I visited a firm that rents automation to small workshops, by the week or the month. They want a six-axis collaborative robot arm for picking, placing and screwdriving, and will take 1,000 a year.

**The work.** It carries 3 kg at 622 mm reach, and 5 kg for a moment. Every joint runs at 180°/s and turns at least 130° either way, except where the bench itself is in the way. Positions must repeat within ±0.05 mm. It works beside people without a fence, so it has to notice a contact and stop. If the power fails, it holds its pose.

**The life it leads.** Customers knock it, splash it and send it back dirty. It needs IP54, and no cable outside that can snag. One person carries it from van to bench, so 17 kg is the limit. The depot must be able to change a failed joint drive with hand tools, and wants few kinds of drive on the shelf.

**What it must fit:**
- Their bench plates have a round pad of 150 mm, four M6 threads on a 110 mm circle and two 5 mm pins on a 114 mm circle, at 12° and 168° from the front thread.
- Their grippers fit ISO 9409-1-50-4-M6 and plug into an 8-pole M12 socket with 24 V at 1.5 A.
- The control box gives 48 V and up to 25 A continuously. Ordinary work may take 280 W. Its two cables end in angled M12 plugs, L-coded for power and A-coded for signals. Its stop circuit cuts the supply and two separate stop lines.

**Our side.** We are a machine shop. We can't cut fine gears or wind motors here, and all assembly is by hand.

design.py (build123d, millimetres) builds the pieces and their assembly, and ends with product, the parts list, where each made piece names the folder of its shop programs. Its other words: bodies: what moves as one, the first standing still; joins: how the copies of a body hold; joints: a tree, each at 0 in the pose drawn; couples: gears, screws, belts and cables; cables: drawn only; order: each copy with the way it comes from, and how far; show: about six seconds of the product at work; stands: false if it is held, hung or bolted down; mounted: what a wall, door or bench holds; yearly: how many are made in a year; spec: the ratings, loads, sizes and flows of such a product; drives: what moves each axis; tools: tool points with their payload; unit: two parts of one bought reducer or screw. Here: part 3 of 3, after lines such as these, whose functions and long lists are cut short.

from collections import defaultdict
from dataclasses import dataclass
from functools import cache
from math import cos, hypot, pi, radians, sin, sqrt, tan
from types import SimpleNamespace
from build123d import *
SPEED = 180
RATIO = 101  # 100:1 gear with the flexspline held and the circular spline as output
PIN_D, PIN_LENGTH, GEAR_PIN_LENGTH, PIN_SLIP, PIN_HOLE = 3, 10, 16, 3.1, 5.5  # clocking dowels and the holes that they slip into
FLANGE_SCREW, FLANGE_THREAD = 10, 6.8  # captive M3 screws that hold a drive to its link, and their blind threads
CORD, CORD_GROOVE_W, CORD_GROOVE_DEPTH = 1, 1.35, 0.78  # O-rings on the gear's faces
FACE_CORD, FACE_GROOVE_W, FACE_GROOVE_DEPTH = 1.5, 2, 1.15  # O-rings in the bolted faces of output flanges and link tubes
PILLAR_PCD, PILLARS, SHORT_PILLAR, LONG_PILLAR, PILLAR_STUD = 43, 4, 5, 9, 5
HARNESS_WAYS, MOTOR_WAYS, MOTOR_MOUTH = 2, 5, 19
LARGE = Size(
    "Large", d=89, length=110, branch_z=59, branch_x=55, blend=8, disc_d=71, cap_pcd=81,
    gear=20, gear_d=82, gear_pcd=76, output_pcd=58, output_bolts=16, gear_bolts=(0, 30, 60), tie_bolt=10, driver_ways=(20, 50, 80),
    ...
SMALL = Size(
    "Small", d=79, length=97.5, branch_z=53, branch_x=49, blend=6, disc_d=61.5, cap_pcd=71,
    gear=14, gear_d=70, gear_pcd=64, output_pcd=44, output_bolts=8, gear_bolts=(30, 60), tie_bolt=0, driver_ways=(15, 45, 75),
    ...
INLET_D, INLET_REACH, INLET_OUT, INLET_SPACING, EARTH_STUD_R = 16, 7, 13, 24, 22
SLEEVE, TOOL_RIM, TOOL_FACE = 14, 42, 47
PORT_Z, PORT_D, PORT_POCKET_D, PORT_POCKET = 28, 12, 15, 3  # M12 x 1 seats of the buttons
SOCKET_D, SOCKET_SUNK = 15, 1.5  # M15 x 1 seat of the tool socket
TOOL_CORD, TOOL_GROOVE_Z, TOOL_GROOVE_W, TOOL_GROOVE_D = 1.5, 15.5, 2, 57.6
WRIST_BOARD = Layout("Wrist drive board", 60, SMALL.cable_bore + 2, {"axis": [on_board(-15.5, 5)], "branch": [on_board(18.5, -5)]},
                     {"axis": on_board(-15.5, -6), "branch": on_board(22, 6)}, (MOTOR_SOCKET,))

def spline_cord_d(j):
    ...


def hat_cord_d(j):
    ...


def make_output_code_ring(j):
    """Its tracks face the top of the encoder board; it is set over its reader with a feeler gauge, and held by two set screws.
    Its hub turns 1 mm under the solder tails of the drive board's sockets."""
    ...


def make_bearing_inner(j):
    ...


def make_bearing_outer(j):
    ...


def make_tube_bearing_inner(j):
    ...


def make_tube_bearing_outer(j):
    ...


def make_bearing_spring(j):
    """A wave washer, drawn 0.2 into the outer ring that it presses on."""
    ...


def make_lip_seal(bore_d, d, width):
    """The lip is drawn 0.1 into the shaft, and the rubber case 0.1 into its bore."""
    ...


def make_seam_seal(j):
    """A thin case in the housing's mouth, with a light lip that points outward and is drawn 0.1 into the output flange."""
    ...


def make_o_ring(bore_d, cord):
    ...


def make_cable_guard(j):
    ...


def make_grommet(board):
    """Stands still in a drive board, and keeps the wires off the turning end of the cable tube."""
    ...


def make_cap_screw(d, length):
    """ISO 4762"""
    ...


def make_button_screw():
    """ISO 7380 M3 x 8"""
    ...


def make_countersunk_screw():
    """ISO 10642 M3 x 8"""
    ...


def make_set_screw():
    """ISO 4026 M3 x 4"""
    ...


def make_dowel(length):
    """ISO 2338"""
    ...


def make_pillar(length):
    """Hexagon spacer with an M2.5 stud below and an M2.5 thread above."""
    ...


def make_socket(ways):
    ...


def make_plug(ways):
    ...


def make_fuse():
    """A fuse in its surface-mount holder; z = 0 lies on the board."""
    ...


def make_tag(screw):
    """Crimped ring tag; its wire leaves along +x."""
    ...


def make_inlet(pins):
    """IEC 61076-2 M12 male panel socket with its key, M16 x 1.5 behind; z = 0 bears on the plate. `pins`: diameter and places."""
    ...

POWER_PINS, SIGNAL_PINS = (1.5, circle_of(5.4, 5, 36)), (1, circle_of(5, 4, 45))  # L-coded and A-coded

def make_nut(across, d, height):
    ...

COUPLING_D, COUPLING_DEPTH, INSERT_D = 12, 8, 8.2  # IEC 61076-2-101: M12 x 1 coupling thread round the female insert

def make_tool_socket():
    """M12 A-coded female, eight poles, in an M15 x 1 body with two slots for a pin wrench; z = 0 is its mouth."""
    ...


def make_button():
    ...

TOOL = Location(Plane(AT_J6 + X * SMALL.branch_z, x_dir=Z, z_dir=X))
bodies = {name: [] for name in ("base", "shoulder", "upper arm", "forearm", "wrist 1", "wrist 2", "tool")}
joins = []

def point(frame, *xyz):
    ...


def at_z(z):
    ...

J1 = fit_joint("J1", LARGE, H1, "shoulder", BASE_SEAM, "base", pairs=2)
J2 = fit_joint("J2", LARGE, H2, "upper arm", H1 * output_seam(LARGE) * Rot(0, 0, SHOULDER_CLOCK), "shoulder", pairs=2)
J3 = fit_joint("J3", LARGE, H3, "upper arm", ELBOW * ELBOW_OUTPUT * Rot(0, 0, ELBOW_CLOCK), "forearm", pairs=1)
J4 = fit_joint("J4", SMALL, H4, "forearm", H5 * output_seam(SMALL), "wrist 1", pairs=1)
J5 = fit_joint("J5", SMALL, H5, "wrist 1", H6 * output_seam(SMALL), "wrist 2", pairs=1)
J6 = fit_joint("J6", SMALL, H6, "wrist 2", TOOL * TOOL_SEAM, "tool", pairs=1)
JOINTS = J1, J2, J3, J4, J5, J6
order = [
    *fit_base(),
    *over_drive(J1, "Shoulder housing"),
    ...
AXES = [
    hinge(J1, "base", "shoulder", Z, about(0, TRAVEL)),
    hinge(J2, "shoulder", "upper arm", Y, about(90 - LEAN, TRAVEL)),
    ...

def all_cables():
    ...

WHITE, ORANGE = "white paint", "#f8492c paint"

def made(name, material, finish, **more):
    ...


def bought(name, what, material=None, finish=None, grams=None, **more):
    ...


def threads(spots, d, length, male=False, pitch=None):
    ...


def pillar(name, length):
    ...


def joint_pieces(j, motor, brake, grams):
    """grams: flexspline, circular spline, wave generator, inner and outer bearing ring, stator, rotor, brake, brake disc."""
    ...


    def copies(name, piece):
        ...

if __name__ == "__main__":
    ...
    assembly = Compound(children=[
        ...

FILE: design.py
        *copies("Small output code ring", make_output_code_ring(SMALL)),  # Small output code ring
        *copies("Small bearing inner", make_bearing_inner(SMALL)),  # Small bearing inner
        *copies("Small bearing outer", make_bearing_outer(SMALL)),  # Small bearing outer
        *copies("Small tube bearing inner", make_tube_bearing_inner(SMALL)),  # Small tube bearing inner
        *copies("Small tube bearing outer", make_tube_bearing_outer(SMALL)),  # Small tube bearing outer
        *copies("Small bearing spring", make_bearing_spring(SMALL)),  # Small bearing spring
        *copies("Small seam seal", make_seam_seal(SMALL)),  # Small seam seal
        *copies("Small cable guard", make_cable_guard(SMALL)),  # Small cable guard
        *copies("Small nose seal", make_lip_seal(*SMALL.nose_seal)),  # Small nose seal
        *copies("Small motor seal", make_lip_seal(SMALL.track_d, *SMALL.motor_seal[1:])),  # Small motor seal
        *copies("Small spline O-ring", make_o_ring(spline_cord_d(SMALL), CORD)),  # Small spline O-ring
        *copies("Small flexspline O-ring", make_o_ring(hat_cord_d(SMALL), CORD)),  # Small flexspline O-ring
        *copies("Small flange O-ring", make_o_ring(SMALL.flange_cord_d, FACE_CORD)),  # Small flange O-ring
        *copies("Small link O-ring", make_o_ring(SMALL.link_cord_d, FACE_CORD)),  # Small link O-ring
        *copies("Small grommet", make_grommet(WRIST_BOARD)),  # Small grommet
        *copies("Small output screw", make_cap_screw(3, SMALL.output_screw)),  # Small output screw
        *copies("Small gear screw", make_cap_screw(3, SMALL.gear_screw)),  # Small gear screw
        *copies("Link screw", make_cap_screw(5, 20)),  # Link screw
        *copies("Elbow screw", make_cap_screw(5, 16)),  # Elbow screw
        *copies("Forearm screw", make_cap_screw(4, 20)),  # Forearm screw
        *copies("Rim screw", make_cap_screw(3, 30)),  # Rim screw
        *copies("Brake screw", make_cap_screw(2.5, 16)),  # Brake screw
        *copies("Board screw", make_cap_screw(2.5, 5)),  # Board screw
        *copies("Cap screw", make_button_screw()),  # Cap screw
        *copies("Base plate screw", make_button_screw()),  # Base plate screw
        *copies("Rear plate screw", make_countersunk_screw()),  # Rear plate screw
        *copies("Set screw", make_set_screw()),  # Set screw
        *copies("Flange screw", make_cap_screw(3, FLANGE_SCREW)),  # Flange screw
        *copies("Dowel", make_dowel(PIN_LENGTH)),  # Dowel
        *copies("Gear dowel", make_dowel(GEAR_PIN_LENGTH)),  # Gear dowel
        *copies("Long pillar", make_pillar(LONG_PILLAR)),  # Long pillar
        *copies("Short pillar", make_pillar(SHORT_PILLAR)),  # Short pillar
        *copies("Harness socket", make_socket(HARNESS_WAYS)),  # Harness socket
        *copies("Harness plug", make_plug(HARNESS_WAYS)),  # Harness plug
        *copies("Motor socket", make_socket(MOTOR_WAYS)),  # Motor socket
        *copies("Motor plug", make_plug(MOTOR_WAYS)),  # Motor plug
        *copies("Fuse", make_fuse()),  # Fuse
        *copies("Inlet", make_inlet(POWER_PINS)),  # Inlet
        *copies("Signal inlet", make_inlet(SIGNAL_PINS)),  # Signal inlet
        *copies("Inlet nut", make_nut(19, INLET_D, 3)),  # Inlet nut
        *copies("Earth stud", make_cap_screw(4, 8)),  # Earth stud
        *copies("Earth nut", make_nut(7, 4, 3.2)),  # Earth nut
        *copies("Base earth tag", make_tag(4)),  # Base earth tag
        *copies("Earth tag", make_tag(2.5)),  # Earth tag
        *copies("Tool socket", make_tool_socket()),  # Tool socket
        *copies("Button", make_button()),  # Button
        *copies("Tool O-ring", make_o_ring(57, TOOL_CORD)),  # Tool O-ring
    ])

product = {
    "name": "Six-axis collaborative robot arm, 3 kg",
    "yearly": 1000,
    "pieces": {
        # The A356 castings are ordered from the foundry solution treated and aged to T6, as their programs say
        **made("Base", "aluminium A356", WHITE),
        **made("Base plate", "aluminium 5052-H32", "aluminium"),
        **made("Shoulder housing", "aluminium A356", WHITE),
        **made("Arm housing", "aluminium A356", WHITE),
        **made("Upper arm tube", "aluminium A356", WHITE),
        **made("Elbow", "aluminium A356", WHITE),
        **made("Forearm tube", "aluminium A356", WHITE),
        **made("Forearm housing", "aluminium A356", WHITE),
        **made("Wrist housing", "aluminium A356", WHITE),
        **made("Tool sleeve", "aluminium 6061-T6", "aluminium"),
        **made("Tool flange", "aluminium 6061-T6", "aluminium"),
        **made("Drive board", "FR4", "green plastic"),
        **made("Wrist drive board", "FR4", "green plastic"),
        **made("Encoder board", "FR4", "green plastic"),
        **made("Tool board", "FR4", "green plastic"),
        **joint_pieces(LARGE, "frameless servo motor 62 x 24 with a winding thermistor, 48 V 290 W, 0.93 N m at 6.6 A, peak 1.5 N m at 11 A, 3000 rpm",
                       "spring-applied brake 60 x 13, 1 N m, coil 48 V 5 W", (85, 90, 105, 135, 165, 385, 115, 195, 25)),
        **joint_pieces(SMALL, "frameless servo motor 50 x 14 with a winding thermistor, 48 V 66 W, 0.21 N m at 1.6 A, peak 0.52 N m at 4 A, 3000 rpm",
                       "spring-applied brake 50 x 13, 0.3 N m, coil 48 V 3 W", (55, 55, 40, 90, 105, 165, 42, 132, 16)),
        # Screws are set with thread locker. Class 12.9: M2.5 at 0.6, M3 at 1.8, M4 at 3 and M5 at 5 N m; stainless M3 at 0.8, in the caps at 0.4.
        # In aluminium, the flange screws take 1.8 N m at J1 to J3 and 1.5 N m at the wrist, and the four screws that tie a drive together 1 N m.
        **bought("Link screw", "ISO4762 M5x20"),
        **bought("Elbow screw", "ISO4762 M5x16"),
        **bought("Forearm screw", "ISO4762 M4x20"),
        **bought("Rim screw", "ISO4762 M3x30", finish="stainless steel"),
        **bought("Brake screw", "ISO4762 M2.5x16"),
        **bought("Board screw", "ISO4762 M2.5x5"),
        **bought("Cap screw", "ISO7380 M3x8", finish="stainless steel"),
        **bought("Base plate screw", "ISO7380 M3x8", finish="stainless steel"),
        **bought("Rear plate screw", "ISO10642 M3x8"),
        **bought("Set screw", "ISO4026 M3x4"),
        **bought("Flange screw", f"ISO4762 M3x{FLANGE_SCREW}"),
        **bought("Dowel", f"ISO2338 {PIN_D}x{PIN_LENGTH}"),
        **bought("Gear dowel", f"ISO2338 {PIN_D}x{GEAR_PIN_LENGTH}"),
        **pillar("Long pillar", LONG_PILLAR),
        **pillar("Short pillar", SHORT_PILLAR),
        **bought("Harness socket", "Micro-Fit+ right-angle socket, 2 poles, 13 A", "PBT-GF30 V0", "black plastic", 1),
        **bought("Harness plug", "Micro-Fit+ plug, 2 poles, 13 A", "PA6 V0", "black plastic", 1),
        **bought("Motor socket", "Micro-Fit+ right-angle socket, 5 poles, 13 A", "PBT-GF30 V0", "black plastic", 2),
        **bought("Motor plug", "Micro-Fit+ plug, 5 poles, 13 A", "PA6 V0", "black plastic", 2),
        **bought("Fuse", "fuse 10 A, 125 V, in a surface-mount holder", "PBT-GF30 V0", "black plastic", 1),
        **bought("Inlet", "sealed panel socket M12, L-coded, 4 poles and earth, 63 V, 16 A a pole", "brass C360", "nickel", 18,
                 threads=threads([at_z(INLET_REACH)], INLET_D, INLET_REACH, male=True)),
        **bought("Signal inlet", "sealed panel socket M12, A-coded, 4 poles, 250 V 4 A", "brass C360", "nickel", 16,
                 threads=threads([at_z(INLET_REACH)], INLET_D, INLET_REACH, male=True)),
        **bought("Inlet nut", "panel nut M16 x 1.5", "brass C360", "nickel", threads=threads([at_z(3)], INLET_D, 3)),
        **bought("Earth stud", "ISO4762 M4x8", finish="stainless steel"),
        **bought("Earth nut", "ISO4032 M4", finish="stainless steel"),
        **bought("Base earth tag", "ring terminal M4", "copper", "tin"),
        **bought("Earth tag", "ring terminal M2.5", "copper", "tin"),
        # Socket and buttons are screwed in with a sealant that locks them.
        **bought("Tool socket", "sealed panel socket M12, A-coded, female, 8 poles, 30 V 2 A, M15 x 1 body", "brass C360", "nickel", 10,
                 threads=threads([Pos()], SOCKET_D, COUPLING_DEPTH + 1, male=True) + threads([Pos()], COUPLING_D, COUPLING_DEPTH)),
        **bought("Button", "sealed push button M12, momentary, 24 V 0.1 A", "stainless steel 304", "stainless steel", 8, threads=threads([Pos()], PORT_D, 8, male=True)),
        **bought("Tool O-ring", f"ORING 57x{TOOL_CORD}"),
    },
    "bodies": bodies,
    "joins": joins,
    "joints": AXES + [{"name": j.rotor_body, "type": "hinge", "on": j.case_body, "moves": j.rotor_body, "at": a["at"], "axis": a["axis"]} for j, a in zip(JOINTS, AXES)],
    "couples": [{"follows": j.rotor_body, "drive": j.name, "ratio": RATIO if j.case_body == a["on"] else -RATIO, "between": j.cam + j.splines[a["moves"]], "unit": True}
                for j, a in zip(JOINTS, AXES)],
    "drives": [{"joint": j.name, "by": j.motor, "rated": j.size.rated, "peak": j.size.peak, "speed": SPEED, "brake": True} for j in JOINTS],
    "tools": [{"on": "Tool flange-1", "at": list(point(TOOL, 0, 0, TOOL_FACE)), "payload_kg": 3}],
    # 48 V rail: from the control box, 25 A for good and 42 A for half a second. Ordinary work takes 280 W; all six drives at rated torque and full speed,
    #   with the tool, would take 25 A. It comes in on two pairs of 16 A poles, and is chained to J3 on two 1.5 mm2 pairs with 13 A contacts; one 0.75 mm2 pair
    #   takes 6 A on to the wrist and the tool board. The box holds the rail's breaker, its contactor and, on the arm's side of that, the braking resistor.
    #   On each large drive board a 10 A fuse stands between the axis sockets and all the rest. J1's carries the whole arm's current,
    #   and the controller slows the heaviest moves to stay under it.
    # Stop: the button's safety relay in the box opens the contactor, and two 48 V lines of the signal cable that are fed from ahead of it, where no motor feeds back.
    #   ENABLE, 0.05 A: the only supply of all gate drivers (12 V on each board). Without it no bridge gives torque or pumps the rail up.
    #   BRAKES, 0.5 A: the only supply of all brake coils. Their return runs through two switches in series, so either line closes them, and so does a blown fuse:
    #   ENABLE holds one shut, and the board's own 48 V the other, as long as it stands above 40 V.
    # Earth: from the power inlet to the stud in the base, and from there by a core of its own to a pillar in each joint and in the tool end, all on bare metal.
    # 5 V, 0.3 A (encoders) and 3.3 V, 0.1 A (controller, CAN): made from 48 V on each drive board. All that lies on the rail bears 100 V; six clamps hold it under 75 V.
    # 24 V, 1.5 A (tool socket, behind an electronic fuse) and 3.3 V (ahead of it): made on the tool board, which cuts itself off the rail at 56 V.
    # CAN: one twisted pair in the signal cable, from the signal inlet through every board, ended on the tool board.
    # Motors: three leads each to the bridge on their drive board; 6.6 A rated and 11 A peak at J1 to J3, 1.6 and 4 A at J4 to J6.
    # Brakes: two leads each, in the motor plug, to the switches on their drive board; 0.1 A.
    # Encoders and winding thermistors: on each joint's encoder board; an eight-core ribbon takes their lines to the drive board.
    # Tool socket: eight leads to the tool board (24 V, 0 V, two inputs, two protected outputs, analogue in and out). Buttons: two leads each to its inputs.
    "cables": all_cables(),
    "order": order,
    "show": [
        {"move": {"J1": -50, "J2": 75, "J3": -10, "J4": 25, "J6": -90}, "seconds": 1.4},
        {"move": {"J2": 90, "J3": -5, "J4": 5}, "seconds": 0.6},
        {"move": {"J2": 60, "J3": -25, "J4": 55}, "seconds": 0.7},
        {"move": {"J1": 60, "J5": 50, "J6": 90}, "seconds": 1.6},
        {"move": {"J2": 90, "J3": -5, "J4": 5, "J5": 0}, "seconds": 0.8},
        {"move": {"J1": 0, "J2": 0, "J3": 0, "J4": 0, "J6": 0}, "seconds": 1.4},
    ],
    "stands": False,
    "mounted": ["Base-1"],
    "spec": {"grams": 15000, "volts": 48, "watts": 280, "ip": 54, "mates": [["Tool flange-1", "PCD 50"], ["Base-1", "PCD 110"]],
             "loads": [{"on": "Tool flange-1", "newtons": 50, "way": [0, 0, -1], "at": list(point(TOOL, 0, 0, TOOL_FACE))}]},  # 5 kg for a moment
}
